**Kick-off: standard-size analog servo, continuous rotation**

Our customer is a consumer brand that sells robot kits. It wants a hobby servo that turns endlessly, for driven wheels, small winches and turntables. We build it under contract, 200,000 a year, and it goes out in the brand's box with loose horns.

**It must fit what buyers own**
- Bracket opening 41 × 20.5 mm. Four screws with 4.5 mm bushes on 49.8 × 10 mm. Output axis 9.7 mm from the opening's middle, toward the lead.
- At most 32 mm below the bracket's face and 15 mm above it.
- Standard 25-tooth horns, 5.9 mm across, each held by one central screw.
- Three-wire lead of at least 280 mm, with a JR-pattern plug for 0.64 mm pins, supply in the middle.

**It must do**
- 4.8 to 6 V from the receiver, with 50 Hz pulses of 500 to 2,500 µs. Pulse width sets speed and direction.
- At 6 V: 53 rpm unloaded, and 5.5 kg at 10 mm radius (0.54 N·m) for moments. A third of that torque continuously.
- At most 5.5 W from the supply when stalled.
- 20 N sideways on a wheel, 10 mm beyond the case's top.
- At the neutral pulse, stop from full speed within 15°, unloaded.
- Users reset the stop point by 150 µs either way without opening the case.
- A 15 N tug on the lead must not reach its joints.
- At most 45 g with lead. Dry indoor use, 0 to 40 °C.

**Who makes it:** a contract maker of small electromechanical goods. It has plastics, rubber, metal cutting, sheet work, casting and circuit assembly in house or nearby, and the usual catalogue suppliers.

---

I start with the loads. 5.5 kg at 10 mm is 5.5 × 9.81 × 0.01 = 0.54 N·m, for moments; a third of it, 0.18 N·m, runs continuously. The wheel adds 20 N sideways, 10 mm above the case. The bracket fixes almost everything else: with 1.1 mm walls, a body that passes a 20.5 mm opening leaves about 17.7 mm inside.

**From 13,600 rpm to 53 in a 17.7 mm wide box**

A 17 × 18 mm brushed can nearly fills that width. At 6 V it runs at 13,600 rpm, has 6.5 ohms and stalls at 3.5 mN·m, or 3.35 behind the bridge. I could lay it down, but that saves only 1 mm of height and needs a right-angle first mesh. It stands upright, at the end away from the output.

The speed asks for 13,600 / 53 = 257:1. The last wheel carries the most load, so I size it first. At module 0.67, 24 teeth measure 17.0 mm over the tips, in 17.5 mm of room at that height. With a 9-tooth pinion that stage gives 2.67. Doing the other 93:1 in two stages would take 9.6 each, or 87-tooth wheels, which are 26 mm across even at module 0.3. So there are four stages: 47/9 × 49/11 × 36/9 × 24/9 = 248. A last wheel of 25 teeth at module 0.65 would fit too, but it makes 258:1, or 52.6 rpm even without drag. Both gears of this stage are moulded, so they need no standard module.

In a straight row the four centre distances add up to 37.5 mm before any wheel or motor radius, and the case is 37.7 mm long inside. I fold the train. The first and third gears turn on one centre pin. The second turns on a short pin only 0.6 mm from the motor's axis. A hood on the deck bridges the motor pinion and carries that pin, and the second gear is a hat that covers the hood.

At 92% a stage, stall torque is 3.35 mN·m × 248 × 0.92⁴ = 0.595 N·m. The last mesh then carries 595 / 8.04 = 74 N, and the earlier ones 34, 9 and 2.3 N. Brass gears would carry this easily, but the moulded set weighs about 3 g; brass is six times as dense, and the servo would weigh over 50 g instead of 38. I keep plastic and let unlike resins mesh: acetal for the first gear, PA6-GF30 for the second, PBT-GF30 for the third, acetal for the output. Pinion teeth are long and thick, wheel teeth short. I estimate peaks of 85 to 100 MPa at the tooth roots of the second and third gears in a stall, still to be tested hot. Only the motor pinion is metal: hobbed brass, pressed over a knurl on the 1 mm shaft.

The centre pin sees 74 / cos 25° = 82 N near the middle of a 10.85 mm free span. That is 82 × 10.85 / 4 = 222 N·mm, or about 820 MPa in a 1.4 mm pin, so both pins are hardened 100Cr6.

**Holding a wheel straight**

Two 6 × 10 × 2.5 mm ball bearings stand 9.6 mm apart between centres. The upper one sits in the top cover. The lower one sits inside the output gear, on a hollow post of the deck, close to the last mesh. The wheel's 20 N becomes 45 N at the upper bearing and 25 N at the lower; the teeth add 17 and 64 N. The worst cases are 62 N above and 89 N below. Plain journals would rub away up to 119 N × 0.2 × 3 mm = 71 N·mm, which leaves 0.52 N·m and is too little.

Both outer rings are pressed between small crush ribs, so the moulded seats need no fine tolerance. At the spline's root the cored acetal shaft takes 20 N × 9.8 mm / 15 mm³ = 13 MPa in bending, and 20 MPa in shear at stall.

**A stop point that can be reached**

In a positioning servo the output turns a potentiometer. Here it must not. Two fixed resistors would be simplest, but then nobody can correct the stop point. A trimmer behind a hole in the side disappears once the servo is in a chassis. I hang an 11 mm potentiometer under the deck on the output axis. Its 3 mm shaft stands free in a round bore of the output gear, held by its own 5 mN·m of friction. The 2.3 mm horn-screw hole runs right through, so with that screw out a 2 mm screwdriver reaches the slot.

The control board compares each pulse with a one-shot that the potentiometer trims, and drives an H-bridge. The motor's back-EMF feeds the one-shot, so pulse width sets speed and the neutral pulse brakes a turning motor. The 0.8 mm board lies under the motor and is soldered to its two tabs; its other end is held between pads and prongs of the case.

The board also guards against stalls and a slack output. It limits the bridge to 0.86 A, give or take 0.04, because a cold winding would draw more than 5.5 W. A stall heats the 16 g motor by roughly 5.3 / (16 × 0.45) = 0.7 K a second, its winding faster, and a jammed wheel could so end in burns or fire. When the motor is driven for 3 s without turning, the bridge therefore goes off until the pulse returns to neutral. With the bridge off, only friction would hold the output, and a winch would drop its load. So a normally closed solid-state relay of 1 ohm shorts the motor at rest, after a stall cut-off and when pulses or supply cease. It stands on the board beside the motor, 3.2 mm high, and is held open only while the bridge drives and for 50 ms after.

**Three case parts, one line of assembly**

A two-part case would still need a loose deck for motor and pins, and one more fit between the bearings. So the middle case is walls and deck in one, and two covers close it. All three are injection-moulded PBT-GF30, which the volume pays for; the long walls have 0.5° of draft and each of the three draws straight. The flanges belong to the top cover, so the upper bearing's load goes directly to the bracket. Eight ribs on the middle case's lip, with 0.02 mm of crush each, centre that cover and line up bearings and pins. Four 2 × 28 mm screws clamp the stack and reach 4.7 mm into the top cover's pilot holes.

The lead passes a rubber grommet, whose 3.2 mm neck the closing case squeezes to 2.7 mm.

Assembly runs along the output axis. Pins are pressed in over an anvil, then come the potentiometer, the motor with its pinion, and its two M1.6 screws from above. First gear, second gear, output with its bearing, third gear and top cover follow. The lead is slid through the grommet and soldered; board and grommet go in from below, then bottom cover and screws. The stop point is trimmed through the spline, and the label goes on. For service, with the horn off and the four screws out, the top cover lifts off the gears and the board stays put.

**Against the brief**

- Bracket: met for thin sheet. The body is 40.15 × 20.15 mm, and 40.6 mm long at the blend under the flanges. Because of the grommet it tips in lead end first, on a 40.7 mm diagonal; a thick bracket should be tried. Holes and axis are as given.
- Height: met, 28.3 mm below the face with the screw heads, and 12.8 mm above.
- Horns, plug and lead: met, with 25 teeth on 5.9 mm, a hole for the screw, supply in the plug's middle and 320 mm of lead.
- Supply and pulses: designed for the stated ranges; to be tested at both ends.
- Torque at 6 V: motor and train give 0.595 N·m by calculation. The current limit at its lowest leaves 0.595 × 0.82 / 0.88 = 0.55 N·m, and so does a winding at 40 °C, which has 8% more resistance. If the magnets are ferrite, they take another 4% at 40 °C and leave 0.53 N·m; a winding above about 46 °C falls short of 0.54 N·m in any case. The need stays open until the motor has less resistance and magnets that keep their strength; then the torque is to be tested at 40 °C, also after continuous work, and so is whether warm teeth bear it. Continuous 0.18 N·m: to be tested for heat.
- Speed: 13,600 / 248 = 54.8 rpm before the gears' drag. That leaves 3% for the drag, or 0.03 × 3.5 = 0.1 mN·m at the motor; to be tested. If it takes more, 53 rpm is missed, and the ratio can't simply come down again: a 23-tooth last wheel would give 57 rpm before drag, but only 0.53 N·m at 40 °C. Thinner grease or a motor with less drag of its own must then make it up.
- Stall power: met by the current limit, with at most 0.9 × 6 = 5.4 W for the motor and 0.04 W for logic and relay. Without the limit, a stall at room temperature would draw 0.88 A × 6 V = 5.3 W, but cold copper has 8% less resistance, so at 0 °C it would start at about 5.7 W. A reversal from full speed would draw more for some milliseconds. The limit's spread is to be tested.
- Side load: at stall the shaft sees √(13² + 3 × 20²) = 37 MPa, and acetal yields at about 65 MPa; notches, heat and fatigue are still to be worked out. The bearings in their plastic seats are to be tested.
- Stop within 15°: estimated at 5° on 6 V and 9° on 4.8 V, which the current limit may lengthen; to be tested with it.
- Stop-point range: estimated at 200 µs or more each way; to be tested.
- 15 N tug: to be tested.
- Mass: met, 38 g.
- Dry use, 0 to 40 °C: to be tested at the warm end, for teeth and drift.
- 200,000 a year: suits moulds and bought parts; not costed.

Some weak spots stay open. There is no clutch, so a jammed wheel stalls the motor until the board cuts it off; whether 3 s is short enough is to be tested, with repeated stalls. A load that lets the motor creep isn't cut off; it is to be tested for heat, and calls for a temperature cut-off that the board doesn't have yet. The teeth have little to spare in a stall when hot, if anything: their stress must be set against the warm and the fatigue strength of both resins, and the faces widened if it is too high. The shorted motor slows a winch's load but doesn't hold it: 5.5 kg at 10 mm sinks at about 540 × 0.92⁴ / 248 / 3.5 × 54.8 = 24 rpm, or 28 with the relay's 1 ohm added to the motor's 6.5, and faster with a hot winding. Whether a winch must hold its load is to be asked of the customer; if so, a brake has to be added. Backlash lets the output rock by something like 1.5°. Warming may shift the stop point by most of the narrow dead band. Comparators with unusually large offsets could make the speed loop hunt, so their purchase specification must limit the offset. The case is not sealed.

design.py (build123d, millimetres) builds the pieces and their assembly, and ends with product, the parts list, where each made piece names the folder of its shop programs. Its other words: bodies: what moves as one, the first standing still; joins: how the copies of a body hold; joints: a tree, each at 0 in the pose drawn; holds_by: the pair that keeps a setting, or hand, or load; couples: gears, screws, belts and cables; cables: drawn only; order: each copy with the way it comes from, and how far; show: about six seconds of the product at work; yearly: how many are made in a year; spec: the ratings, loads, sizes and flows of such a product; drives: what moves each axis; tools: tool points with their payload.

FILE: design.py
"""Standard-size analog servo for continuous rotation: 40 x 20 x 37.5, 38 g, 0.54 N m and 53 rpm at 6 V."""

from math import acos, cos, degrees, hypot, pi, radians, sin, sqrt, tan

from build123d import *


# Case: x runs from its middle, with the lead at -x; heights run from the base along the output axis.
case_length, case_width, case_height = 40, 20, 37.5
corner_radius, edge_radius = 1.5, 0.2
bottom_seam, top_seam, seam_gap = 7, 23.8, 0.1
output_x = -9.7
draft_angle = 0.5  # the walls lean by this much
wall, inner_radius = 1.1, 0.4
lap_height, lap_width, lap_play = 0.5, 0.5, 0.1  # half-lap joint at both seams
register_height, register_rib_d, register_crush, register_offset = 0.7, 0.8, 0.02, 1.3  # the top seam's taller lap, whose ribs centre the cover
lead_in, small_lead_in = 0.3, 0.15
lean = tan(radians(draft_angle))
swell = (top_seam - bottom_seam) * lean
foot_size = (case_length + swell, case_width + swell, corner_radius + swell)  # outline at the bottom seam
neck_size = (case_length - swell, case_width - swell, corner_radius)  # outline at the top seam

# Top cover
ledge_z, pad_z = 36.1, 36.6
front_knee_x, front_end_z, rear_end_z = -14.6, 33.9, 34.2
pad_width, pad_radius, pad_spread = 18.2, 0.7, 0.2
pad_top_x, pad_foot_x, pad_foot_z = (-18, 16.8), (-19.2, 18.1), 34.1
groove_x, groove_width, groove_radius, tongue_radius = 4.05, 1.1, 0.5, 2.6
boss_foot_d, boss_top_d, shaft_hole_d = 13, 12.3, 6.3
label_x, label_length, label_width, label_radius, label_thickness = 10.4, 10.5, 16.2, 0.7, 0.1
recess_margin, recess_depth, recess_radius = 0.25, 0.15, 0.3
low_ceiling, ceiling, vault_x, vault_width, vault_radius = 32.8, 35.1, (-17.5, 15), 16.2, 0.45
bearing_ring_d, socket_wall = 12.4, 0.8

# Flanges of the standard servo size, for a 41 x 20.5 opening
flange_span, flange_width, flange_radius = 54.8, 19.1, 2.6
flange_top, flange_thickness, flange_blend = 30.4, 2.2, 0.35
mount_pitch_x, mount_pitch_y, mount_hole_d, mount_slot = 49.8, 10, 4.5, 2.3
rib_width, rib_tip_x, rib_knee_x, rib_tip_height, rib_height = 1.4, 24.4, 21.6, 0.4, 1.3

# Bottom cover and case screws
base_radius, screw_recess_depth, screw_recess_radius = 1.5, 1.2, 2.3
screw_pitch_x, screw_pitch_y = 35.4, 15.2
screw_places = [(sx * screw_pitch_x / 2, sy * screw_pitch_y / 2) for sx in (-1, 1) for sy in (-1, 1)]
floor, post_radius = 1, 1.9
screw_d, screw_length, screw_head_d, screw_head_height, screw_lead = 2, 28, 3.5, 1.3, 0.6
screw_hole_d, screw_pilot_d, screw_pilot_top = 2.25, 1.7, 33

# Gear train, 248:1 in four spur stages. "angle" is the pressure angle, "z" the wheel's underside and "face" its width. In modules: "tips" are the addenda
# of pinion and wheel, and "thick" is the pinion's tooth on the pitch circle; the wheel's tooth takes the rest, less the backlash.
# With all play taken up, each stage keeps a contact ratio of 1.2.
stages = {
    1: dict(module=0.3, pinion=9, wheel=47, angle=20, tips=(1.4, 0.6), thick=1.8, z=22.5, face=0.8),
    2: dict(module=0.3, pinion=11, wheel=49, angle=25, tips=(1.2, 0.8), thick=1.8, z=23.8, face=1.2),
    3: dict(module=0.4, pinion=9, wheel=36, angle=25, tips=(1.25, 0.7), thick=1.85, z=30.8, face=3.1),
    4: dict(module=0.67, pinion=9, wheel=24, angle=25, tips=(1.15, 0.7), thick=1.7, z=24.6, face=5.8),
}
backlash, root_clearance = 0.06, 0.2  # in millimetres, and in modules
wheel_tops = {n: s["z"] + s["face"] for n, s in stages.items()}
centres = {n: s["module"] * (s["pinion"] + s["wheel"]) / 2 for n, s in stages.items()}
ratios = {n: s["wheel"] / s["pinion"] for n, s in stages.items()}
centre_pin_x = output_x + centres[4]
short_pin_x = centre_pin_x + centres[3]
motor_x = centre_pin_x + centres[1]
centre_pin_d, centre_pin_length, short_pin_d, short_pin_length, pin_chamfer, pin_top = 1.4, 14.5, 1.2, 10.5, 0.1, 35.3
pin_press, pin_slip, gear_play = 0.01, 0.01, 0.04  # on the diameter: in the deck, in the cover's sockets and in the gears' bores
end_float, stack_float, wheel_gap = 0.1, 0.05, 0.4  # at a thrust face, under each gear of the centre pin, and between wheels that overlap
hat_inner_d, hat_outer_d, hat_hub_d, hat_web = 7.2, 9, 3.4, 1.1
dish_d, dish_depth = 10, 0.7  # in the third gear's wheel: the cover's socket dips into it
gate_well_d, gate_well_depth, first_gate_radius, second_gate_radius = 1.4, 0.25, 3.6, 4.7  # the gates break off below the wheels' faces
third_gear_z, hat_top = wheel_tops[2] + wheel_gap, stages[3]["z"] - wheel_gap
centre_socket_z, short_socket_z = wheel_tops[3] - dish_depth + end_float, wheel_tops[3] + end_float

# Output shaft: the standard 25-tooth servo spline, cored for a thread-forming horn screw
spline_teeth, spline_d, spline_root_d, spline_foot, spline_tip = 25, 5.9, 5.4, 37.7, 41
horn_hole_d = 2.3
rating_arm = 10  # the stall load is stated this far out on a horn
free_bore_d, free_bore_top = 3.8, 31.6
coring_inner_d, coring_outer_d, coring_depth = 8, 12, 1.2  # in the wheel's upper face

# Open ball bearings MR106: the outer rings are pressed between crush ribs; the inner rings slide on over narrow lands, which shave if a moulding is large
bearing_bore, bearing_d, bearing_width, inner_ring_d, outer_ring_bore = 6, 10, 2.5, 7.2, 8.8
bearing_press, seat_play, bearing_relief, crush_ribs, crush_rib_d = 0.09, 0.1, 0.15, 8, 1
land_play, across_flats, journal_flats = 0.01, 5.92, 12
shoulder_d, upper_bearing_z, lower_bearing_z = 6.7, 34.2, stages[4]["z"]

# Deck of the middle case
deck_under, deck_top, deck_rib_height, rib_wall = 20.8, 22.2, 0.6, 0.9
hood_d, hood_bore_d, hood_ceiling, hood_top = 6.4, 4.1, 24.1, 27.2
cradle_height, cradle_angle, pot_rib_length, pot_rib_height, pocket_play = 6, 100, 7, 2.5, 0.1

# Motor
motor_d, motor_length, motor_shaft_d = 17, 18, 1
motor_boss_d, motor_boss_height, motor_tail_d, motor_tail_height, pilot_play = 4.7, 1.2, 5, 1.3, 0.03
motor_screw_pitch, motor_screw_d, motor_screw_length, motor_tap_depth = 10.4, 1.6, 4, 3.2
tab_pitch, tab_width, tab_thickness, tab_stand = 12, 1.5, 0.3, 0.3
pinion_z, pinion_length, pinion_bore, pinion_chamfer = 22.2, 1.6, 0.99, 0.1
knurl_d, knurl_ridges = 1.08, 8  # on the shaft's end
rotor_room_d, rotor_room, commutator_d, insulator_size = 11.6, (2, 14.5), 3, (3.4, 2.2)
motor_z = deck_under - motor_length

# Potentiometer
pot_side, pot_height, pot_collar_d, pot_collar_height, pot_shaft_d, pot_shaft_top = 11, 4.5, 4, 4.5, 3, 31
pot_lug_pitch, pot_lug_y, pot_lug_length, pot_wire_d, pot_wire_bend = 2.5, -4.2, 1.8, 0.8, 2.8
pot_screw_d, pot_screw_length, pot_screw_head_d, pot_screw_lead, pot_pilot_d, pot_boss_d = 1.7, 4, 5, 0.5, 1.45, 3.4
trim_slot = (0.6, 0.8)  # in the shaft's end, for a 2 mm screwdriver
pot_z = deck_under - pot_height
pot_screw_x = output_x + pot_side / 2 + pocket_play + pot_boss_d / 2

# Board
board_x, board_length, board_width, board_thickness, board_radius = -0.6, 29.4, 16.8, 0.8, 0.8
board_nose_x, board_nose_width = -18.2, 10.6  # the end that lies under the fork
board_tail_hole_d, tab_slot, wire_hole_d = 5.4, (1.9, 0.7), 0.8
lead_pads = [(-12.2, k * 2) for k in (1, 0, -1)]  # ground, supply, signal
pot_pads = [(-11 + k * 2, -6.9) for k in (-1, 0, 1)]  # low end, wiper, high end
relay_x, relay_size, relay_foot, relay_pitch = -3, (4.8, 6.4, 3.2), (1, 9.4, 0.25), 2.54  # it shorts the motor unless it is held open
board_z = motor_z - board_thickness

# Grommet, lead and plug
lead_z, wire_d = 5.1, 1.3
lead_length = 320
collar_width, collar_thickness, nose_length, nose_root, nose_tip = 7.2, 1.4, 4.3, (6.3, 3.2), (5.4, 2.8)
neck_section, neck_squeeze, keeper_width, keeper_thickness = (5.4, 3.2), 0.25, 8.4, 3.2  # the shut case squeezes the neck from above and below
lead_slot = (4, 1.3)  # the lead slides through until then
fork_gap, prong_size = 6, (1.1, 0.8)
plug_length, plug_width, plug_thickness, plug_pitch = 14, 7.9, 2.6, 2.54  # JR servo socket for 0.64 square pins
contact_side, contact_length, plug_nose = 1.8, 11, 0.8
lead_sweep = [(-34, 0.8, 0.14), (-46, 2, 0.03)]  # x, rise and slope of the free lead
coil_x, coil_turns, coil_pitch, coil_bend = -68, 3.25, 1.6, 5
end_wall_x = -foot_size[0] / 2
neck_length = wall + pocket_play
notch_width, notch_floor = neck_section[0] + 2 * pocket_play, lead_z - neck_section[1] / 2 + neck_squeeze
tongue_z, fork_x = 2 * lead_z - notch_floor, end_wall_x + neck_length + keeper_thickness / 2

UPRIGHT = (Align.CENTER, Align.CENTER, Align.MIN)
HANGING = (Align.CENTER, Align.CENTER, Align.MAX)


def outline(size, z, inset=0):
    """The case's rounded outline at height z."""
    length, width, radius = size
    with BuildSketch(Plane.XY.offset(z)) as sketch:
        RectangleRounded(length - 2 * inset, width - 2 * inset, radius - inset)
    return sketch.sketch


def corners(radius):
    """Four corner pieces, each rounded about its case screw."""
    with BuildSketch() as sketch:
        with GridLocations(screw_pitch_x + 2 * radius, screw_pitch_y + 2 * radius, 2, 2):
            RectangleRounded(4 * radius, 4 * radius, radius)
    return sketch.sketch


def room(size, z, inset=0, posts=post_radius):
    """The inside of the case at height z, between its walls and screw posts."""
    length, width = size[0] - 2 * (wall + inset), size[1] - 2 * (wall + inset)
    with BuildSketch(Plane.XY.offset(z)) as sketch:
        Rectangle(length, width)
        add(corners(posts + inset), mode=Mode.SUBTRACT)
        fillet([v for v in sketch.vertices() if abs(v.X) > length / 2 - 0.01 or abs(v.Y) > width / 2 - 0.01], inner_radius + 0.1)
    return sketch.sketch


def hollow(size, mouth, end, inset=0, posts=post_radius):
    """A room that narrows from its mouth by the draft and is rounded at its far end."""
    with BuildPart() as space:
        loft([room(size, mouth, inset, posts), room(size, end, inset + lean * abs(end - mouth), posts)], ruled=True)
        fillet(space.edges().group_by(Axis.Z)[-1 if end > mouth else 0], inner_radius)
    return space.part


def half_section(points, x=0, y=0):
    """A section of (diameter, height) or (diameter, height, corner radius) points, to be revolved about shaft(x, y)."""
    with BuildSketch(Plane.XZ.offset(-y)) as sketch:
        with BuildLine():
            Polyline([(x + d / 2, z) for d, z, *_ in points], close=True)
        make_face()
        for d, z, radius in (p for p in points if len(p) == 3):
            fillet(sketch.vertices().sort_by_distance((x + d / 2, z, 0))[0], radius)
    return sketch.sketch


def boss(d, root, tip, x=0):
    """The half section of a drafted round boss, with a fillet at its root."""
    root_d, sunk = d + 4 * lean * abs(tip - root), root + (0.1 if root > tip else -0.1)
    skirt_d = root_d + 3 * lead_in
    return half_section([(0, sunk), (skirt_d, sunk), (skirt_d, root), (root_d, root, lead_in), (d, tip), (0, tip)], x)


def shaft(x=0, y=0):
    return Axis((x, y, 0), (0, 0, 1))


def blind_hole(d, mouth, bottom, x=0, y=0, chamfer_size=small_lead_in):
    """The half section of a blind hole with a lead-in at its mouth."""
    step = chamfer_size if bottom > mouth else -chamfer_size
    return half_section([(0, mouth), (d + 2 * chamfer_size, mouth), (d, mouth + step), (d, bottom), (0, bottom)], x, y)


def polar(radius, angle):
    return radius * cos(angle), radius * sin(angle)


def tip_d(stage, member):
    s = stages[stage]
    return s["module"] * (s[member] + 2 * s["tips"][member == "wheel"])


def teeth(stage, member, z=0):
    """Involute outline of a stage's "pinion" (a tooth on +x) or "wheel" (a gap on +x), with rounded roots."""
    s, alpha, is_pinion = stages[stage], radians(stages[stage]["angle"]), member == "pinion"
    module, count = s["module"], s[member]
    thick = s["thick"] if is_pinion else pi - s["thick"] - backlash / module
    base, tip = module * count / 2 * cos(alpha), tip_d(stage, member) / 2
    form = tip - sum(s["tips"]) * module
    root = form - root_clearance * module
    at_base = thick / count + tan(alpha) - alpha
    first, last = (sqrt(max(r / base, 1) ** 2 - 1) for r in (form, tip))
    radii = [base * hypot(1, first + (last - first) * k / 4) for k in range(5)]
    flank = [(r, at_base - tan(acos(base / r)) + acos(base / r)) for r in radii]
    if form < base:
        flank[0] = (form, at_base)
    pitch, foot, land = 2 * pi / count, flank[0][1], flank[-1][1]
    with BuildLine() as tooth:
        Spline([polar(r, -half) for r, half in flank])
        ThreePointArc(polar(tip, -land), (tip, 0), polar(tip, land))
        Spline([polar(r, half) for r, half in reversed(flank)])
        ThreePointArc(polar(form, foot), polar(root, pitch / 2), polar(form, pitch - foot))
    turns = [degrees(pitch) * (k + (0 if is_pinion else 0.5)) for k in range(count)]
    with BuildSketch(Plane.XY.offset(z)) as sketch:
        add(Face(Wire([edge.rotate(Axis.Z, turn) for turn in turns for edge in tooth.edges()])))
    return sketch.sketch


def tooth_entry(stage, member, z, inward):
    """The half section of the chamfer on the teeth's ends at height z, by which they slide into mesh; the teeth lie above (1) or below (-1)."""
    d, c = tip_d(stage, member), small_lead_in
    return half_section([(d - 2 * c, z), (d + 2 * c, z), (d + 2 * c, z + 2 * c * inward)])


def bearing_seat(z, x=0):
    """The room of an outer ring that goes in from below: a lead-in, crush ribs, and a shoulder that clears the inner ring."""
    d, top = bearing_d + seat_play, z + bearing_width
    with BuildPart() as seat:
        revolve(half_section([(0, z), (d + 2 * lead_in, z), (d, z + lead_in), (d, top), (outer_ring_bore, top),
                              (outer_ring_bore, top + bearing_relief), (0, top + bearing_relief)], x), shaft(x))
        with Locations((x, 0, z + 2 * lead_in)), PolarLocations((bearing_d - bearing_press + crush_rib_d) / 2, crush_ribs):
            Cylinder(crush_rib_d / 2, bearing_width, align=UPRIGHT, mode=Mode.SUBTRACT)
            Cone(crush_rib_d / 4, crush_rib_d / 2, 2 * lead_in, align=HANGING, mode=Mode.SUBTRACT)
    return seat.part


def journal(z, x=0):
    """The section of an inner ring's seat: flats leave narrow lands to centre the ring."""
    with BuildSketch(Plane.XY.offset(z)) as sketch:
        with Locations((x, 0)):
            Circle((bearing_bore - land_play) / 2)
            RegularPolygon(across_flats / 2, journal_flats, major_radius=False, mode=Mode.INTERSECT)
    return sketch.sketch


def cross_recess(z, span):
    with BuildSketch(Plane.XY.offset(z)) as sketch:
        Rectangle(span, span / 4)
        Rectangle(span / 4, span)
    return sketch.sketch


def make_top_cover():
    length, width, _ = neck_size
    to_flange, to_ledge = 2 * lean * (flange_top - top_seam), 2 * lean * (ledge_z - flange_top)
    rim = top_seam + register_height
    with BuildPart() as cover:
        # Walls: the sides draw from the seam, the ends from the flanges
        loft([outline(neck_size, top_seam),
              outline((length + to_flange, width - to_flange, corner_radius), flange_top),
              outline((length + to_flange - to_ledge, width - to_flange - to_ledge, corner_radius), ledge_z)], ruled=True)
        end = case_length / 2
        with BuildSketch(Plane.XZ):
            Polygon((-end, front_end_z), (front_knee_x, ledge_z), (-end, ledge_z), align=None)
            Polygon((end, rear_end_z), (end, ledge_z), (groove_x, ledge_z), align=None)
        extrude(amount=case_width, both=True, mode=Mode.SUBTRACT)
        shoulders = cover.edges().filter_by_position(Axis.Z, front_end_z, ledge_z)
        fillet([e for e in shoulders if round(e.center().X, 2) not in (front_knee_x, groove_x)], edge_radius)
        # Raised pads, parted by the groove
        for (x0, x1), z, across in ((pad_foot_x, pad_foot_z, pad_width + pad_spread), (pad_top_x, pad_z, pad_width)):
            with BuildSketch(Plane.XY.offset(z)):
                with Locations(((x0 + x1) / 2, 0)):
                    RectangleRounded(x1 - x0, across, pad_radius)
        loft(ruled=True)
        with BuildSketch(Plane.XY.offset(ledge_z)):
            with Locations((groove_x, 0)):
                Circle(tongue_radius + groove_width)
                Rectangle(groove_width, case_width, align=(Align.MAX, Align.CENTER))
                Circle(tongue_radius, mode=Mode.SUBTRACT)
                Rectangle(case_width, case_width, align=(Align.MIN, Align.CENTER), mode=Mode.SUBTRACT)
        extrude(amount=pad_z - ledge_z, mode=Mode.SUBTRACT)
        uprights = cover.edges().filter_by_position(Axis.Z, ledge_z, pad_z, inclusive=(False, False))
        fillet([e for e in uprights if abs(e.center().X - groove_x) < 2 * groove_width and e.length < groove_width], groove_radius)
        fillet(cover.edges().group_by(Axis.Z)[-1], edge_radius)
        # Shaft boss and label recess
        with Locations((output_x, 0, pad_z)):
            Cone(boss_foot_d / 2, boss_top_d / 2, case_height - pad_z, align=UPRIGHT)
        fillet(cover.edges().group_by(Axis.Z)[-1], edge_radius)
        with BuildSketch(Plane.XY.offset(pad_z)):
            with Locations((label_x, 0)):
                RectangleRounded(label_length + 2 * recess_margin, label_width + 2 * recess_margin, recess_radius)
        extrude(amount=-recess_depth, mode=Mode.SUBTRACT)
        # Flanges with open holes and ribs
        with BuildSketch(Plane.XY.offset(flange_top)) as flange:
            RectangleRounded(flange_span, flange_width, flange_radius)
            with GridLocations(mount_pitch_x, mount_pitch_y, 2, 2):
                Circle(mount_hole_d / 2, mode=Mode.SUBTRACT)
            with GridLocations(flange_span, mount_pitch_y, 2, 2):
                Rectangle(mount_hole_d, mount_slot, mode=Mode.SUBTRACT)
            fillet([v for v in flange.vertices() if abs(abs(abs(v.Y) - mount_pitch_y / 2) - mount_slot / 2) < 0.01], edge_radius)
        extrude(amount=-flange_thickness)
        underside = cover.edges().filter_by_position(Axis.Z, flange_top - flange_thickness - 0.001, flange_top - flange_thickness + 0.001)
        fillet([e for e in underside if abs(e.center().X) < end + edge_radius and e.bounding_box().size.Z < 0.001], flange_blend)
        rib = [(rib_tip_x, flange_top), (rib_tip_x, flange_top + rib_tip_height), (rib_knee_x, flange_top + rib_height)]
        with BuildSketch(Plane.XZ):
            Polygon(*rib, *[(-x, z) for x, z in reversed(rib)], align=None)
        extrude(amount=rib_width / 2, both=True)
        crests = cover.edges().filter_by_position(Axis.Z, flange_top + rib_tip_height, flange_top + rib_height + 0.001)
        fillet([e for e in crests if round(abs(e.center().Y), 2) == rib_width / 2 and abs(e.center().X) > end + edge_radius], edge_radius)
        # Rebate, gear chamber and the vault under the pads
        extrude(outline(neck_size, top_seam, lap_width), amount=register_height, mode=Mode.SUBTRACT)
        add(hollow(neck_size, rim, low_ceiling), mode=Mode.SUBTRACT)
        with BuildSketch(Plane.XY.offset(low_ceiling)) as vault:
            with Locations((sum(vault_x) / 2, 0)):
                Rectangle(vault_x[1] - vault_x[0], vault_width)
            add(corners(post_radius + vault_radius), mode=Mode.SUBTRACT)
            fillet([v for v in vault.vertices() if abs(v.Y) > vault_width / 2 - 0.01 or round(v.X, 2) in vault_x], vault_radius)
        extrude(amount=ceiling - low_ceiling, mode=Mode.SUBTRACT)
        fillet(cover.edges().filter_by_position(Axis.Z, ceiling - 0.001, ceiling + 0.001).filter_by(lambda e: e.bounding_box().size.Z < 0.001), inner_radius)
        # Bearing seat
        revolve(boss(bearing_ring_d, ceiling, upper_bearing_z, output_x), shaft(output_x))
        add(bearing_seat(upper_bearing_z, output_x), mode=Mode.SUBTRACT)
        with Locations((output_x, 0, upper_bearing_z)):
            Cylinder(shaft_hole_d / 2, case_height - upper_bearing_z, align=UPRIGHT, mode=Mode.SUBTRACT)
        # Pin sockets and pilot holes for the case screws
        for x, d, mouth in ((centre_pin_x, centre_pin_d, centre_socket_z), (short_pin_x, short_pin_d, short_socket_z)):
            revolve(boss(d + 2 * socket_wall, ceiling, mouth, x), shaft(x))
            revolve(blind_hole(d + pin_slip, mouth, pin_top + 2 * end_float, x, 0, lead_in), shaft(x), mode=Mode.SUBTRACT)
        for x, y in screw_places:
            revolve(half_section([(0, rim), (screw_d + 0.1, rim), (screw_pilot_d, rim + lead_in), (screw_pilot_d - 2 * lean * (screw_pilot_top - rim), screw_pilot_top),
                                  (0, screw_pilot_top)], x, y), shaft(x, y), mode=Mode.SUBTRACT)
    return cover.part


def first_gear_sweep():
    """The half section of the room that gear 1 needs above the deck."""
    d = tip_d(1, "wheel") + 0.5
    return half_section([(0, deck_top), (d, deck_top), (d + 0.1, hood_top), (0, hood_top)], centre_pin_x)


def fork():
    """Two ribs inside the end wall run on below the seam as prongs: they hold the grommet by its grooves, and their tips hold the board down."""
    length, thickness = prong_size
    mouth, back, front = bottom_seam + lap_height, end_wall_x + wall - lead_in, fork_x - length / 2
    with BuildPart() as ribs:
        with BuildSketch(Plane.XY.offset(motor_z)):
            with Locations((back, 0)), GridLocations(0, fork_gap + thickness, 1, 2):
                Rectangle(front + length - back, thickness, align=(Align.MIN, Align.CENTER))
        extrude(amount=deck_under - motor_z, taper=-draft_angle)
        with BuildSketch(Plane.XZ):
            Polygon((end_wall_x, motor_z), (front, motor_z), (front - lean * (mouth - motor_z), mouth), (end_wall_x, mouth), align=None)
        extrude(amount=case_width, both=True, mode=Mode.SUBTRACT)
        chamfer(ribs.edges().group_by(Axis.Z)[0], small_lead_in)
    return ribs.part


def make_middle_case():
    rim, mouth = top_seam + register_height, bottom_seam + lap_height
    post_top = lower_bearing_z + bearing_width - 0.1
    with BuildPart() as case:
        # Walls, with a rebate below and a lip above
        extrude(outline(foot_size, bottom_seam), amount=top_seam - seam_gap - bottom_seam, taper=draft_angle)
        extrude(outline(neck_size, rim, lap_width + lap_play), amount=-register_height - seam_gap)
        chamfer(case.edges().group_by(Axis.Z)[-1], small_lead_in)
        extrude(outline(foot_size, bottom_seam, lap_width), amount=lap_height, mode=Mode.SUBTRACT)
        # Two ribs at each corner take up the lip's play, and so line up the bearings and pin holes of deck and cover
        rib_x, rib_y = (size / 2 - lap_width + register_crush - register_rib_d / 2 for size in neck_size[:2])
        for x, y in ((rib_x, screw_pitch_y / 2 - register_offset), (screw_pitch_x / 2 - register_offset, rib_y)):
            with Locations((0, 0, rim - lead_in)), GridLocations(2 * x, 2 * y, 2, 2):
                Cylinder(register_rib_d / 2, register_height + seam_gap - lead_in, align=HANGING)
                Cone(register_rib_d / 2, register_rib_d / 8, lead_in, align=UPRIGHT)
        # Motor room and gear well, with the deck between them
        add(hollow(foot_size, mouth, deck_under), mode=Mode.SUBTRACT)
        add(hollow(neck_size, rim, deck_top), mode=Mode.SUBTRACT)
        waist = (screw_hole_d - lean * (rim - mouth), (rim + mouth) / 2)
        for x, y in screw_places:
            revolve(half_section([(0, mouth), (screw_hole_d, mouth), waist, (screw_hole_d, rim), (0, rim)], x, y), shaft(x, y), mode=Mode.SUBTRACT)
        # Hood over the motor pinion: open toward gear 1, it carries the short pin
        revolve(boss(hood_d, deck_top, hood_top, short_pin_x), shaft(short_pin_x))
        revolve(first_gear_sweep(), shaft(centre_pin_x), mode=Mode.SUBTRACT)
        pilot_d, pilot_top = motor_boss_d + pilot_play, deck_under + motor_boss_height
        revolve(half_section([(0, deck_under), (pilot_d + 2 * lead_in, deck_under), (pilot_d, deck_under + lead_in), (pilot_d, pilot_top),
                              (hood_bore_d, pilot_top + small_lead_in), (hood_bore_d - 0.1, hood_ceiling), (0, hood_ceiling)], motor_x), shaft(motor_x), mode=Mode.SUBTRACT)
        with Locations([(motor_x, side * motor_screw_pitch / 2, deck_under) for side in (-1, 1)]):
            Cylinder(motor_screw_d / 2 + 0.1, deck_top - deck_under, align=UPRIGHT, mode=Mode.SUBTRACT)
        # Thrust face of gear 1, and the holes into which the pins are pressed; the centre pin stops on the motor's cradle
        thrust_z = stages[1]["z"] - stack_float
        with Locations((centre_pin_x, 0, deck_top)):
            Cylinder(centre_pin_d / 2 + socket_wall, thrust_z - deck_top, align=UPRIGHT)
        for x, d, top, length in ((centre_pin_x, centre_pin_d, thrust_z, centre_pin_length), (short_pin_x, short_pin_d, hood_top, short_pin_length)):
            revolve(blind_hole(d - pin_press, top, pin_top - length, x), shaft(x), mode=Mode.SUBTRACT)
        # Hollow post for the lower bearing, on a cross rib
        with Locations((output_x, 0, deck_top)):
            Box(rib_wall, neck_size[1] - wall, deck_rib_height, align=UPRIGHT)
        revolve(boss(shoulder_d, deck_top, lower_bearing_z, output_x), shaft(output_x))
        extrude(journal(lower_bearing_z, output_x), amount=post_top - lower_bearing_z)
        revolve(half_section([(bearing_bore - 2 * lead_in, post_top), (bearing_bore + 2 * lead_in, post_top - 2 * lead_in), (bearing_bore + 2 * lead_in, post_top)], output_x),
                shaft(output_x), mode=Mode.SUBTRACT)
        revolve(blind_hole(pot_collar_d + 2 * pocket_play, deck_under, post_top, output_x, 0, lead_in), shaft(output_x), mode=Mode.SUBTRACT)
        # Motor cradle
        cradle_d = motor_d + 2 * pocket_play
        cradle = half_section([(cradle_d, deck_under), (cradle_d + 0.15, deck_under - cradle_height), (cradle_d + 2 * rib_wall + 0.15, deck_under - cradle_height),
                               (cradle_d + 2 * rib_wall + 0.3, deck_under)], motor_x)
        revolve(cradle.rotate(shaft(motor_x), 180 - cradle_angle / 2), shaft(motor_x), cradle_angle)
        # Ribs that clock the potentiometer, and the boss for its screw
        with BuildSketch(Plane.XY.offset(deck_under)):
            with Locations((output_x, 0)), GridLocations(0, pot_side + 2 * pocket_play + rib_wall, 1, 2):
                SlotOverall(pot_rib_length, rib_wall)
        extrude(amount=-pot_rib_height)
        with Locations((pot_screw_x, 0, pot_z)):
            Cone(pot_boss_d / 2 - 0.05, pot_boss_d / 2, pot_height, align=UPRIGHT)
        revolve(blind_hole(pot_pilot_d, pot_z, deck_under + 0.3, pot_screw_x), shaft(pot_screw_x), mode=Mode.SUBTRACT)
        # Fork, and the tongue that squeezes the grommet's neck
        add(fork())
        with Locations((end_wall_x, 0, tongue_z)):
            Box(wall, neck_section[0], bottom_seam - tongue_z, align=(Align.MIN, Align.CENTER, Align.MIN))
        with Locations((end_wall_x + lap_width, 0, bottom_seam)):
            Box(wall - lap_width, neck_section[0], lap_height, align=(Align.MIN, Align.CENTER, Align.MIN))
    return case.part


def lead_notch(x, top):
    """The grommet's seat in the end wall, as a section across the lead."""
    with BuildSketch(Plane.YZ.offset(x)) as sketch:
        with Locations((0, notch_floor)):
            Rectangle(notch_width, top - notch_floor, align=(Align.CENTER, Align.MIN))
        fillet(sketch.vertices().group_by(Axis.Y)[0], 0.5)
    return sketch.sketch


def make_bottom_cover():
    rim = bottom_seam + lap_height
    with BuildPart() as cover:
        extrude(outline(foot_size, bottom_seam - seam_gap), amount=seam_gap - bottom_seam, taper=draft_angle)
        fillet(cover.edges().group_by(Axis.Z)[0], base_radius)
        extrude(corners(screw_recess_radius), amount=screw_recess_depth, mode=Mode.SUBTRACT)
        # Lip and hollow; two of the pads over the screw recesses carry the board's free end
        extrude(outline(foot_size, rim, lap_width + lap_play), amount=-lap_height - seam_gap)
        chamfer(cover.edges().group_by(Axis.Z)[-1], small_lead_in)
        add(hollow(foot_size, rim, board_z), mode=Mode.SUBTRACT)
        add(hollow(foot_size, board_z, floor, inner_radius + 0.1, screw_recess_radius + rib_wall - inner_radius), mode=Mode.SUBTRACT)
        for x, y in screw_places:
            revolve(blind_hole(screw_hole_d, screw_recess_depth, rim, x, y), shaft(x, y), mode=Mode.SUBTRACT)
        # The grommet's notch, flared at its mouth
        extrude(lead_notch(end_wall_x, rim), amount=2 * wall, mode=Mode.SUBTRACT)
        with BuildSketch(Plane.YZ.offset(end_wall_x)):
            Polygon((-notch_width / 2, tongue_z), (notch_width / 2, tongue_z), (notch_width / 2 + 2 * lead_in, rim), (-notch_width / 2 - 2 * lead_in, rim), align=None)
        extrude(amount=2 * wall, mode=Mode.SUBTRACT)
    return cover.part


def pin_bore(pin_d, bottom, top):
    """The half section of a gear's greased running bore, with a lead-in below."""
    return blind_hole(pin_d + gear_play, bottom, top)


def make_first_gear():
    face, height = stages[1]["face"], third_gear_z - stack_float - stages[1]["z"]
    with BuildPart() as gear:
        extrude(teeth(1, "wheel"), amount=face)
        extrude(teeth(2, "pinion", face), amount=height - face)
        revolve(tooth_entry(2, "pinion", height, -1), mode=Mode.SUBTRACT)
        revolve(pin_bore(centre_pin_d, 0, height), mode=Mode.SUBTRACT)
        with PolarLocations(first_gate_radius, 3):
            Cylinder(gate_well_d / 2, gate_well_depth, align=UPRIGHT, mode=Mode.SUBTRACT)
    return gear.part


def make_second_gear():  # a hat over the deck's hood
    z, face = stages[2]["z"], stages[2]["face"]
    crown, hub, height = hat_top - z, hood_top + end_float - z, wheel_tops[3] - z
    with BuildPart() as gear:
        extrude(teeth(2, "wheel").rotate(Axis.Z, 180), amount=face)
        revolve(boss(hat_outer_d, face, crown))
        fillet(gear.edges().group_by(Axis.Z)[-1], 2 * inner_radius)
        extrude(teeth(3, "pinion", crown).rotate(Axis.Z, 180), amount=height - crown)
        revolve(tooth_entry(3, "pinion", height, -1), mode=Mode.SUBTRACT)
        revolve(half_section([(0, 0), (hat_inner_d, 0), (hat_inner_d - 0.2, crown - hat_web, inner_radius), (hat_hub_d + 0.1, crown - hat_web, inner_radius),
                              (hat_hub_d, hub), (0, hub)]), mode=Mode.SUBTRACT)
        revolve(pin_bore(short_pin_d, hub, height), mode=Mode.SUBTRACT)
        with PolarLocations(second_gate_radius, 3):
            Cylinder(gate_well_d / 2, gate_well_depth, align=UPRIGHT, mode=Mode.SUBTRACT)
    return gear.part


def make_third_gear():
    step, top = stages[3]["z"] - third_gear_z, wheel_tops[3] - third_gear_z
    with BuildPart() as gear:
        extrude(teeth(4, "pinion").rotate(Axis.Z, 180), amount=step)
        extrude(teeth(3, "wheel", step), amount=top - step)
        revolve(tooth_entry(4, "pinion", 0, 1), mode=Mode.SUBTRACT)
        revolve(tooth_entry(3, "wheel", step, 1), mode=Mode.SUBTRACT)
        revolve(half_section([(0, top), (0, top - dish_depth), (dish_d - 0.2, top - dish_depth, inner_radius), (dish_d, top)]), mode=Mode.SUBTRACT)
        revolve(pin_bore(centre_pin_d, 0, top), mode=Mode.SUBTRACT)
    return gear.part


def make_output_gear():
    z, face = stages[4]["z"], stages[4]["face"]
    shoulder, foot, tip = upper_bearing_z - end_float - stack_float - z, spline_foot - z, spline_tip - z
    pitch, roof, web = 2 * pi / spline_teeth, free_bore_top - z, face - coring_depth
    with BuildPart() as gear:
        # Cored wheel without a stop tab, shoulder and journal
        extrude(teeth(4, "wheel"), amount=face)
        revolve(tooth_entry(4, "wheel", face, -1), mode=Mode.SUBTRACT)
        revolve(half_section([(coring_inner_d, face), (coring_inner_d + 0.2, web, inner_radius), (coring_outer_d - 0.2, web, inner_radius),
                              (coring_outer_d, face)]), mode=Mode.SUBTRACT)
        revolve(boss(shoulder_d, face, shoulder))
        with Locations((0, 0, shoulder)):
            Cylinder(spline_d / 2, tip - shoulder, align=UPRIGHT)
        extrude(journal(shoulder), amount=bearing_width + end_float)
        # Spline, chamfered at its tip
        chamfer(gear.edges().group_by(Axis.Z)[-1], small_lead_in)
        groove = [(spline_d + 0.1, -0.41), (spline_d + 0.1, 0.41), (spline_root_d, 0.1), (spline_root_d, -0.1)]
        with BuildSketch(Plane.XY.offset(foot)):
            with PolarLocations(0, spline_teeth, start_angle=180 / spline_teeth):
                Polygon(*[polar(d / 2, part * pitch) for d, part in groove], align=None)
        extrude(amount=tip - foot, mode=Mode.SUBTRACT)
        # The horn screw's hole runs through, so that a screwdriver reaches the potentiometer and sets the stop point
        revolve(blind_hole(horn_hole_d, tip, roof), mode=Mode.SUBTRACT)
        # Seat of the lower bearing; the round bore above it leaves the potentiometer's shaft free
        add(bearing_seat(0), mode=Mode.SUBTRACT)
        revolve(half_section([(0, bearing_width), (free_bore_d, bearing_width), (free_bore_d - 0.1, roof, inner_radius), (0, roof)]), mode=Mode.SUBTRACT)
    return gear.part


def make_motor_pinion():
    d, c = tip_d(1, "pinion"), pinion_chamfer
    with BuildPart() as pinion:
        extrude(teeth(1, "pinion"), amount=pinion_length)
        revolve(half_section([(pinion_bore + 2 * c, 0), (d - 2 * c, 0), (d + 2 * c, 2 * c), (d + 2 * c, pinion_length), (pinion_bore, pinion_length), (pinion_bore, c)]), mode=Mode.INTERSECT)
    return pinion.part


def gear_pin(d, length):
    with BuildPart() as pin:
        Cylinder(d / 2, length, align=UPRIGHT)
        chamfer(pin.edges().filter_by(GeomType.CIRCLE), pin_chamfer)
    return pin.part


def make_centre_pin():
    return gear_pin(centre_pin_d, centre_pin_length)


def make_short_pin():
    return gear_pin(short_pin_d, short_pin_length)


def lead_way(beyond=0):
    """The lead's slot through the grommet, with a funnel at the nose."""
    tip, (width, height) = -collar_thickness - nose_length, lead_slot
    with BuildPart() as slot:
        for x, flare in ((tip, 2 * small_lead_in), (tip + 2 * lead_in, 0), (neck_length + keeper_thickness + beyond, 0)):
            with BuildSketch(Plane.YZ.offset(x)):
                SlotOverall(width + flare, height + flare)
        loft(ruled=True)
    return slot.part


def make_grommet():
    """Along x, from the outer face of the end wall; the lead's middle is on the x axis. The neck is drawn before it is squeezed."""
    collar_height = 2 * (bottom_seam - lead_z)
    with BuildPart() as grommet:
        # Collar, and the keeper behind the wall; their rounded edges lead the wall in between them
        for x, thickness, width in ((-collar_thickness, collar_thickness, collar_width), (neck_length, keeper_thickness, keeper_width)):
            with BuildSketch(Plane.YZ.offset(x)):
                RectangleRounded(width, collar_height, 0.6)
            extrude(amount=thickness)
        fillet([edge for face in grommet.faces().filter_by(Axis.X) for edge in face.edges()], 0.25)
        for x, size in ((-collar_thickness, nose_root), (-collar_thickness - nose_length, nose_tip)):
            with BuildSketch(Plane.YZ.offset(x)):
                RectangleRounded(*size, 0.5)
        loft(ruled=True)
        fillet(grommet.edges().group_by(Axis.X)[0], edge_radius)
        # Neck in the wall's notch, and the grooves for the fork
        with BuildSketch(Plane.YZ):
            RectangleRounded(*neck_section, 0.6)
        extrude(amount=neck_length)
        with BuildSketch():
            with Locations((fork_x - end_wall_x, 0)), GridLocations(0, fork_gap + keeper_width / 2, 1, 2):
                Rectangle(prong_size[0] + 2 * pocket_play, keeper_width / 2)
        extrude(amount=collar_height, both=True, mode=Mode.SUBTRACT)
        add(lead_way(), mode=Mode.SUBTRACT)
    return grommet.part


def make_label():
    with BuildPart() as label:
        with BuildSketch():
            RectangleRounded(label_length, label_width, label_radius)
        extrude(amount=label_thickness)
    return label.part


def board_outline():
    with BuildSketch() as sketch:
        with Locations((board_x, 0)):
            Rectangle(board_length, board_width)
        with Locations((board_nose_x, 0)):
            Rectangle(board_x - board_nose_x, board_nose_width, align=(Align.MIN, Align.CENTER))
        fillet(sketch.vertices(), board_radius)
    return sketch.sketch


def make_control_board():
    with BuildPart() as board:
        with BuildSketch():
            add(board_outline())
            with Locations((motor_x, 0)):
                Circle(board_tail_hole_d / 2, mode=Mode.SUBTRACT)
                with GridLocations(0, tab_pitch, 1, 2):
                    SlotOverall(*tab_slot, mode=Mode.SUBTRACT)
            with Locations(lead_pads + pot_pads):
                Circle(wire_hole_d / 2, mode=Mode.SUBTRACT)
        extrude(amount=board_thickness)
    return board.part


# Bought parts
def make_motor_can():
    with BuildPart() as can:
        with Locations((0, 0, tab_stand)):
            Cylinder(motor_d / 2, motor_length - tab_stand, align=UPRIGHT)
        fillet(can.edges().filter_by(GeomType.CIRCLE), 0.5)
        with Locations((0, 0, motor_length)):
            Cylinder(motor_boss_d / 2, motor_boss_height, align=UPRIGHT)
        with Locations((0, 0, tab_stand)):
            Cylinder(motor_tail_d / 2, tab_stand + motor_tail_height, align=HANGING)
        chamfer(can.edges().group_by(Axis.Z)[0] + can.edges().group_by(Axis.Z)[-1], lead_in)
        with GridLocations(0, tab_pitch, 1, 2):
            Box(*insulator_size, tab_stand, align=UPRIGHT)
            Box(tab_width, tab_thickness, motor_tail_height, align=HANGING)
        with Locations((0, 0, motor_length)), GridLocations(0, motor_screw_pitch, 1, 2):
            Cylinder(motor_screw_d / 2, motor_tap_depth, align=HANGING, mode=Mode.SUBTRACT)
        low, high, bush_d, top = *rotor_room, motor_shaft_d + 0.04, motor_length + motor_boss_height
        revolve(half_section([(0, -0.6), (bush_d, -0.6), (bush_d, low), (rotor_room_d, low), (rotor_room_d, high), (bush_d, high), (bush_d, top), (0, top)]), mode=Mode.SUBTRACT)
    return can.part


def make_motor_rotor():
    low, high = rotor_room
    with BuildPart() as rotor:
        with Locations((0, 0, -0.5)):
            Cylinder(motor_shaft_d / 2, pinion_z + pinion_length - motor_z + 0.5, align=UPRIGHT)
        with BuildSketch(Plane.XY.offset(pinion_z - motor_z + lead_in)):
            with PolarLocations(motor_shaft_d / 2, knurl_ridges):
                RegularPolygon((knurl_d - motor_shaft_d) / 2, 4)
        extrude(amount=pinion_length - 2 * lead_in)
        with Locations((0, 0, low + 0.05)):
            Cylinder(commutator_d / 2, high - low - 0.1, align=UPRIGHT)
        with BuildSketch(Plane.XY.offset(low + 3)):
            Circle(rotor_room_d / 2 - 0.3)
            with PolarLocations(rotor_room_d / 2, 3):
                SlotOverall(6, 1.4, mode=Mode.SUBTRACT)
        extrude(amount=high - low - 4)
    return rotor.part


def make_pot_body():
    with BuildPart() as pot:
        with BuildSketch():
            RectangleRounded(pot_side, pot_side, 0.6)
        extrude(amount=pot_height)
        with Locations((0, 0, pot_height)):
            Cylinder(pot_collar_d / 2, pot_collar_height, align=UPRIGHT)
        with Locations((0, pot_lug_y, 0)), GridLocations(pot_lug_pitch, 0, 3, 1):
            Box(1, 0.3, pot_lug_length, align=HANGING)
        with Locations((0, 0, wall)):
            Cylinder(pot_shaft_d / 2 + 0.02, pot_height + pot_collar_height, align=UPRIGHT, mode=Mode.SUBTRACT)
    return pot.part


def make_pot_shaft():
    length = pot_shaft_top - pot_z - wall
    with BuildPart() as spindle:
        Cylinder(pot_shaft_d / 2, length, align=UPRIGHT)
        with Locations((0, 0, length)), GridLocations(0, pot_shaft_d, 1, 2):
            Box(pot_shaft_d, 1.2, 3, align=HANGING, mode=Mode.SUBTRACT)
        with Locations((0, 0, length)):
            Box(trim_slot[0], pot_shaft_d, trim_slot[1], align=HANGING, mode=Mode.SUBTRACT)
    return spindle.part


def make_relay():  # each strip makes two of its four feet
    with BuildPart() as relay:
        Box(*relay_size, align=UPRIGHT)
        with GridLocations(relay_pitch, 0, 2, 1):
            Box(*relay_foot, align=UPRIGHT)
    return relay.part


def make_inner_ring():
    with BuildPart() as ring:
        Cylinder(inner_ring_d / 2, bearing_width, align=UPRIGHT)
        Cylinder(bearing_bore / 2, bearing_width, align=UPRIGHT, mode=Mode.SUBTRACT)
        chamfer(ring.edges().filter_by(GeomType.CIRCLE).group_by(SortBy.RADIUS)[0], 0.1)
    return ring.part


def make_outer_ring():
    gap_d, sunk = inner_ring_d + 0.06, 0.6
    with BuildPart() as ring:
        revolve(half_section([(outer_ring_bore, 0), (bearing_d, 0), (bearing_d, bearing_width), (outer_ring_bore, bearing_width),
                              (outer_ring_bore, bearing_width - sunk), (gap_d, bearing_width - sunk), (gap_d, sunk), (outer_ring_bore, sunk)]))
        chamfer(ring.edges().filter_by(GeomType.CIRCLE).group_by(SortBy.RADIUS)[-1], 0.1)
    return ring.part


def tapping_screw(d, length, head_d, washer_d=None):
    """Pan head with a cross recess, bearing on z = 0; the shank points to -z."""
    with BuildPart() as screw:
        Cylinder(head_d / 2, screw_head_height, align=UPRIGHT)
        fillet(screw.edges().group_by(Axis.Z)[-1], 0.6)
        if washer_d:
            Cylinder(washer_d / 2, 0.4, align=UPRIGHT)
        revolve(half_section([(0, 0), (d, 0), (d, 0.4 - length), (0.7 * d, -length), (0, -length)]))
        extrude(cross_recess(screw_head_height, d), amount=-0.8, mode=Mode.SUBTRACT)
    return screw.part


def make_case_screw():
    return tapping_screw(screw_d, screw_length, screw_head_d)


def make_pot_screw():
    return tapping_screw(pot_screw_d, pot_screw_length, 3, pot_screw_head_d)


def make_motor_screw():
    head_d, head_height = 3.2, 1.3
    with BuildPart() as screw:
        revolve(half_section([(0, head_height), (2, head_height), (head_d, 0.55), (head_d, 0), (motor_screw_d, 0), (motor_screw_d, 0.2 - motor_screw_length),
                              (motor_screw_d - 0.4, -motor_screw_length), (0, -motor_screw_length)]))
        extrude(cross_recess(head_height, motor_screw_d), amount=-0.8, mode=Mode.SUBTRACT)
    return screw.part


def make_plug_housing():  # the wires enter at x = 0
    with BuildPart() as plug:
        with BuildSketch(Plane.YZ) as section:
            Rectangle(plug_width, plug_thickness)
            chamfer(section.vertices().group_by(Axis.Y)[0], 0.4)
        extrude(amount=plug_length)
        for side, depth in ((contact_side, plug_length - plug_nose), (0.9, plug_length)):
            with BuildSketch(Plane.YZ), GridLocations(plug_pitch, 0, 3, 1):
                Rectangle(side, side)
            extrude(amount=depth, mode=Mode.SUBTRACT)
        with Locations((plug_length - 4, 0, 0)), GridLocations(0, plug_pitch, 1, 3):
            Box(3, 1.4, plug_thickness, align=UPRIGHT, mode=Mode.SUBTRACT)
    return plug.part


def make_plug_contact():  # a crimp barrel behind a square socket
    with BuildPart() as contact:
        with BuildSketch(Plane.YZ):
            Rectangle(contact_side, contact_side)
            Rectangle(0.64, 0.64, mode=Mode.SUBTRACT)
        extrude(amount=contact_length)
        with BuildSketch(Plane.YZ):
            Circle(wire_d / 2)
        extrude(amount=3, mode=Mode.SUBTRACT)
    return contact.part


ground = -foot_size[1] / 2
servo = Location((0, 0, -ground), (90, 0, 0))
head_down = Rot(180, 0, 0)
ABOVE, BELOW = [0, -1, 0], [0, 1, 0]


def point(x, y, z):
    return [x, -z, y - ground]


def way(x, y, z):
    return [x, -z, y]


coiled_length = lead_length - (end_wall_x - coil_x) - coil_bend * pi / 2
coil_outer = coiled_length / (2 * pi * coil_turns) + coil_pitch * coil_turns / 2
coil_z = lead_z - coil_outer
plug_x, plug_y, plug_z = coil_x - coil_outer + coil_pitch * coil_turns + coil_bend, ground + plug_width / 2, coil_z - coil_bend
contact_x = plug_x + plug_length - plug_nose - contact_length


def lead_wire(k, pad, colour):
    """From its pad, through the grommet and round the coil, to its contact; k is its place in the ribbon."""
    y, lying, steps = k * wire_d, ground + 1.5 * wire_d, round(8 * coil_turns)
    path = [((*pad, motor_z), (-0.4, -0.25 * k, 0.9)),
            ((end_wall_x + neck_length + keeper_thickness, y, lead_z), (-1, 0, 0)),
            ((end_wall_x - collar_thickness - nose_length, y, lead_z), (-1, 0, 0)),
            *[((x, y + rise, lead_z), (-1, slope, 0)) for x, rise, slope in lead_sweep]]
    for step in range(steps + 1):
        angle, radius = step * pi / 4, coil_outer - coil_pitch * step / 8
        aloft, fanned = max(1 - step / 5, 0), max(step - steps + 3, 0) / 3
        height = (y + lying * (1 - aloft ** 1.5)) * (1 - fanned) + (plug_y + k * plug_pitch) * fanned
        slope = -0.2 * sqrt(aloft) + (0.1 + 0.05 * k) * (0 < fanned < 1)
        path.append(((coil_x - radius * sin(angle), height, coil_z + radius * cos(angle)), (-cos(angle), slope, -sin(angle))))
    contact_y, halfway = plug_y + k * plug_pitch, coil_bend * sqrt(0.5)
    path += [((plug_x - halfway, contact_y, coil_z - halfway), (1, 0, -1)), *[((x, contact_y, plug_z), (1, 0, 0)) for x in (plug_x, contact_x + 2)]]
    return {"d": wire_d, "finish": colour, "through": [["case", point(*p), way(*d)] for p, d in path]}

def pot_wire(k, pad, colour):
    """From its lug to its pad, with a loop that lets the board be lifted off the motor's tabs."""
    x, lug_z, r = output_x + k * pot_lug_pitch, pot_z - pot_lug_length, pot_wire_bend
    loop, drift = (lug_z - motor_z) / 2 - r, (x - pad[0]) / (lug_z - motor_z)
    bends = [(pot_lug_y + r, lug_z, r, (180, 225), 1), (pot_lug_y + r, motor_z + r + loop, loop, range(90, -91, -45), -1), (pad[1] + r, motor_z, r, (90, 135, 180), 1)]
    path = []
    for centre_y, centre_z, radius, angles, sense in bends:
        for angle in map(radians, angles):
            y, z, rise = centre_y + radius * cos(angle), centre_z + radius * sin(angle), sense * cos(angle)
            path.append(((x + drift * (z - lug_z), y, z), (drift * rise, -sense * sin(angle), rise)))
    return {"d": pot_wire_d, "finish": colour, "through": [["case", point(*p), way(*d)] for p, d in path]}


if __name__ == "__main__":
    inner_ring, outer_ring = make_inner_ring(), make_outer_ring()
    case_screw, motor_screw, plug_contact = make_case_screw(), make_motor_screw(), make_plug_contact()
    assembly = Compound(children=[
        servo * make_middle_case(),  # Middle case-1
        servo * make_top_cover(),  # Top cover-1
        servo * make_bottom_cover(),  # Bottom cover-1
        *[servo * Pos(x, y, screw_recess_depth) * head_down * case_screw for x, y in screw_places],  # Case screw
        servo * Pos(label_x, 0, pad_z - recess_depth) * make_label(),  # Label-1
        servo * Pos(output_x, 0, stages[4]["z"]) * make_output_gear(),  # Output gear-1
        *[servo * Pos(output_x, 0, z) * inner_ring for z in (lower_bearing_z, upper_bearing_z)],  # Bearing inner ring
        *[servo * Pos(output_x, 0, z) * outer_ring for z in (lower_bearing_z, upper_bearing_z)],  # Bearing outer ring
        servo * Pos(centre_pin_x, 0, third_gear_z) * make_third_gear(),  # Third gear-1
        servo * Pos(short_pin_x, 0, stages[2]["z"]) * make_second_gear(),  # Second gear-1
        servo * Pos(centre_pin_x, 0, stages[1]["z"]) * make_first_gear(),  # First gear-1
        servo * Pos(centre_pin_x, 0, pin_top - centre_pin_length) * make_centre_pin(),  # Centre pin-1
        servo * Pos(short_pin_x, 0, pin_top - short_pin_length) * make_short_pin(),  # Short pin-1
        servo * Pos(motor_x, 0, pinion_z) * Rot(0, 0, 180) * make_motor_pinion(),  # Motor pinion-1
        servo * Pos(motor_x, 0, motor_z) * make_motor_can(),  # Motor can-1
        servo * Pos(motor_x, 0, motor_z) * make_motor_rotor(),  # Motor rotor-1
        *[servo * Pos(motor_x, side * motor_screw_pitch / 2, deck_top) * motor_screw for side in (-1, 1)],  # Motor screw
        servo * Pos(output_x, 0, pot_z) * make_pot_body(),  # Potentiometer-1
        servo * Pos(output_x, 0, pot_z + wall) * make_pot_shaft(),  # Potentiometer shaft-1
        servo * Pos(pot_screw_x, 0, pot_z) * head_down * make_pot_screw(),  # Potentiometer screw-1
        servo * Pos(0, 0, board_z) * make_control_board(),  # Control board-1
        servo * Pos(relay_x, 0, motor_z) * make_relay(),  # Relay-1
        servo * Pos(end_wall_x, 0, lead_z) * make_grommet(),  # Grommet-1
        servo * Pos(plug_x, plug_y, plug_z) * make_plug_housing(),  # Plug housing-1
        *[servo * Pos(contact_x, plug_y + k * plug_pitch, plug_z) * plug_contact for k in (1, 0, -1)],  # Plug contact
    ])

case_resin, case_finish = "PBT-GF30", "#2b2c31 plastic"
motor = "brushed DC motor 17 x 18, 6 V, 13600 rpm, 6.5 ohm, stall 3.5 mN m, knurled shaft"
bearing = "ball bearing MR106 open 6 x 10 x 2.5"
potentiometer = "potentiometer 5k linear, 11 mm square, slotted shaft, turning friction 5 mN m"
plug = "servo plug JR 3-way 2.54 mm, 3 A, with crimp contacts"
listed_torque = 0.54  # N m at 6 V, for moments only; a third of it may be drawn continuously
stall_torque, top_speed = 0.595, 329  # N m and degrees a second at 6 V: 3.35 mN m behind the bridge x 248 x 0.92 a stage, and 13600 rpm / 248


def own_thread(d, lead, length):
    return [{"male": True, "d": d, "pitch": -lead, "from": [0, 0, 0], "to": [0, 0, -length]}]


def hinge(name, body, x, z):
    return {"name": name, "type": "hinge", "on": "case", "moves": body, "at": point(x, 0, z), "axis": ABOVE}


product = {
    "name": "Analog servo, standard size, continuous rotation",
    "yearly": 200000,
    "pieces": {
        "Top cover": {"folder": "top_cover", "material": case_resin, "finish": case_finish},
        "Middle case": {"folder": "middle_case", "material": case_resin, "finish": case_finish},
        "Bottom cover": {"folder": "bottom_cover", "material": case_resin, "finish": case_finish},
        "Output gear": {"folder": "output_gear", "material": "acetal (POM)", "finish": "white plastic"},
        "Third gear": {"folder": "third_gear", "material": "PBT-GF30", "finish": "white plastic"},
        "Second gear": {"folder": "second_gear", "material": "PA6-GF30", "finish": "white plastic"},
        "First gear": {"folder": "first_gear", "material": "acetal (POM)", "finish": "white plastic"},
        "Motor pinion": {"folder": "motor_pinion", "material": "brass C360", "finish": "brass"},
        "Centre pin": {"folder": "centre_pin", "material": "bearing steel 100Cr6", "finish": "steel"},
        "Short pin": {"folder": "short_pin", "material": "bearing steel 100Cr6", "finish": "steel"},
        "Grommet": {"folder": "grommet", "material": "rubber EPDM", "finish": "black rubber"},
        "Label": {"folder": "label", "material": "PET", "finish": "#1d1d21 plastic"},
        "Control board": {"folder": "control_board", "material": "FR4", "finish": "green plastic"},
        "Motor can": {"bought": motor, "material": "steel", "finish": "zinc steel", "grams": 11.5,
                      "threads": [{"male": False, "d": motor_screw_d, "pitch": 0.35, "from": [0, y, motor_length], "to": [0, y, motor_length - motor_tap_depth]}
                                  for y in (-motor_screw_pitch / 2, motor_screw_pitch / 2)]},
        "Motor rotor": {"bought": motor, "material": "steel", "finish": "steel", "grams": 4.5},
        "Motor screw": {"bought": f"ISO7045 M{motor_screw_d}x{motor_screw_length}"},  # driven with thread lock
        "Bearing inner ring": {"bought": bearing, "material": "steel", "finish": "steel", "grams": 0.22},
        "Bearing outer ring": {"bought": bearing, "material": "steel", "finish": "steel", "grams": 0.33},
        "Potentiometer": {"bought": potentiometer, "material": "PBT-GF30", "finish": "black plastic", "grams": 0.8},
        "Potentiometer shaft": {"bought": potentiometer, "material": "PA6", "finish": "black plastic", "grams": 0.1},
        "Potentiometer screw": {"bought": "washer-head thread-forming screw PWB 1.7 x 4", "material": "steel", "finish": "zinc steel", "grams": 0.15,
                                "threads": own_thread(pot_screw_d, pot_screw_lead, pot_screw_length)},
        "Relay": {"bought": "solid-state relay, normally closed, 60 V, 0.5 A, 1 ohm, 4-pin surface mount", "material": "PBT-GF30", "finish": "black plastic", "grams": 0.2},
        "Case screw": {"bought": "pan-head thread-forming screw PB 2 x 28", "material": "steel", "finish": "blackened steel", "grams": 0.6,
                       "threads": own_thread(screw_d, screw_lead, screw_length)},
        "Plug housing": {"bought": plug, "material": "PA6", "finish": "black plastic", "grams": 0.2},
        "Plug contact": {"bought": plug, "material": "brass", "finish": "gold", "grams": 0.06},
    },
    "bodies": {
        "case": ["Middle case-1"],
        "output": ["Output gear-1", "Bearing outer ring-1", "Bearing inner ring-2"],
        "third gear": ["Third gear-1"],
        "second gear": ["Second gear-1"],
        "first gear": ["First gear-1"],
        "rotor": ["Motor rotor-1", "Motor pinion-1"],
        "trimmer": ["Potentiometer shaft-1"],
    },
    "joins": [
        ["Centre pin-1", "Middle case-1", "press"],
        ["Short pin-1", "Middle case-1", "press"],
        ["Motor pinion-1", "Motor rotor-1", "press"],  # over the knurl
        ["Bearing outer ring-1", "Output gear-1", "press"],  # both between crush ribs, against a shoulder
        ["Bearing outer ring-2", "Top cover-1", "press"],
        ["Control board-1", "Motor can-1", "solder"],  # to the motor's two tabs, which are insulated from the can
        ["Relay-1", "Control board-1", "solder"],
        ["Label-1", "Top cover-1", "glue"],  # self-adhesive
    ],
    "joints": [
        hinge("output", "output", output_x, upper_bearing_z),
        hinge("third gear", "third gear", centre_pin_x, stages[3]["z"]),
        hinge("second gear", "second gear", short_pin_x, hat_top),
        hinge("first gear", "first gear", centre_pin_x, stages[2]["z"]),
        hinge("rotor", "rotor", motor_x, deck_under),
        {**hinge("stop trim", "trimmer", output_x, deck_under), "range": [-110, 110], "holds_by": ["Potentiometer shaft-1", "Potentiometer-1"]},
    ],
    "couples": [
        {"follows": "third gear", "drive": "output", "ratio": -ratios[4], "between": ["Third gear-1", "Output gear-1"]},
        {"follows": "second gear", "drive": "third gear", "ratio": -ratios[3], "between": ["Second gear-1", "Third gear-1"]},
        {"follows": "first gear", "drive": "second gear", "ratio": -ratios[2], "between": ["First gear-1", "Second gear-1"]},
        {"follows": "rotor", "drive": "first gear", "ratio": -ratios[1], "between": ["Motor pinion-1", "First gear-1"]},
    ],
    "drives": [{"joint": "output", "by": ["Motor can-1", "Motor rotor-1"], "rated": listed_torque / 3, "peak": stall_torque, "speed": top_speed, "brake": False}],
    "tools": [{"on": "Output gear-1", "at": point(output_x + rating_arm, 0, spline_tip), "payload_kg": 5.5}],
    # Supply: 4.8 to 6 V, 0.9 A at stall, from the receiver by the red and brown wires to J1; the orange wire brings the 50 Hz pulse.
    # Logic: 3.3 V, 2 mA, from the regulator U4 to the pulse input U1, the one-shot U2, the comparators U3 and the potentiometer.
    # Motor: H-bridge Q1 to Q4 (over 3 A, with 10 us of dead time), by its two tabs in the board; the bridge is off at rest and when pulses cease.
    # Limits: the bridge draws 0.86 A at most, give or take 0.04; driven for 3 s without back-EMF, it goes off until the pulse returns to neutral.
    # Relay: K1 shorts the motor's tabs unless 5 mA from U4 hold it open, while the bridge drives and for 50 ms after; the bridge starts 5 ms later than K1.
    # Damping: the motor's back-EMF returns to U2 by R18 and R19, so the pulse sets the speed, and at neutral the bridge stops a turning motor.
    # Potentiometer: three wires to RV1's pads, the wiper to U2's control pin. There is no holding brake, fan or stop button.
    "cables": [
        *[lead_wire(*wire) for wire in zip((1, 0, -1), lead_pads, ("#5e3b3b plastic", "#d0242f plastic", "#ec8f32 plastic"))],
        *[pot_wire(*wire) for wire in zip((-1, 0, 1), pot_pads, ("#5e3b3b plastic", "#2050b0 plastic", "#d0242f plastic"))],
    ],
    "order": [
        {"put": ["Middle case-1"]},
        {"put": ["Centre pin-1", "Short pin-1"], "from": ABOVE, "travel": 12},  # pressed in while an anvil can stand under the deck
        {"put": ["Potentiometer-1", "Potentiometer shaft-1"], "from": BELOW, "travel": 30},
        {"put": ["Potentiometer screw-1"], "from": BELOW, "travel": 20},
        {"group": "motor", "steps": [{"put": ["Motor can-1", "Motor rotor-1"]}, {"put": ["Motor pinion-1"], "from": ABOVE, "travel": 6}]},
        {"put": ["@motor"], "from": BELOW, "travel": 25},
        {"put": ["Motor screw-1", "Motor screw-2"], "from": ABOVE, "travel": 15},
        {"put": ["First gear-1"], "from": ABOVE, "travel": 16},
        {"put": ["Second gear-1"], "from": ABOVE, "travel": 16},
        {"group": "output", "steps": [{"put": ["Output gear-1"]}, {"put": ["Bearing inner ring-1", "Bearing outer ring-1"], "from": BELOW, "travel": 8}]},
        {"put": ["@output"], "from": ABOVE, "travel": 15},
        {"put": ["Third gear-1"], "from": ABOVE, "travel": 18},
        {"group": "cover", "steps": [{"put": ["Top cover-1"]}, {"put": ["Bearing inner ring-2", "Bearing outer ring-2"], "from": BELOW, "travel": 16}]},
        {"put": ["@cover"], "from": ABOVE, "travel": 22},
        # The lead comes with its plug on; its bare end is slid through the grommet and soldered, like the potentiometer's wires, before the board goes in
        {"group": "board", "steps": [{"put": ["Control board-1"]}, {"put": ["Relay-1"], "from": ABOVE, "travel": 8}]},
        {"put": ["Grommet-1"], "from": BELOW, "travel": 10},
        {"put": ["@board"], "from": BELOW, "travel": 10},
        {"put": ["Bottom cover-1"], "from": BELOW, "travel": 12},
        {"put": [f"Case screw-{n}" for n in range(1, 5)], "from": BELOW, "travel": 32},  # then the stop point is trimmed through the spline
        {"put": ["Label-1"], "from": ABOVE, "travel": 8},
        {"put": ["Plug housing-1", "Plug contact-1", "Plug contact-2", "Plug contact-3"], "from": [0, 0, 1], "travel": 25},
    ],
    "show": [
        {"move": {"output": 540}, "seconds": 1.8, "steady": True},
        {"move": {"output": 600}, "seconds": 1.2, "steady": True},
        {"move": {"output": 540}, "seconds": 1.2, "steady": True},
        {"move": {"output": 0}, "seconds": 1.8, "steady": True},
    ],
    "spec": {"grams": 38, "volts": 6, "watts": 5.5, "loads": [{"joint": "output", "newton_metres": listed_torque}]},
}
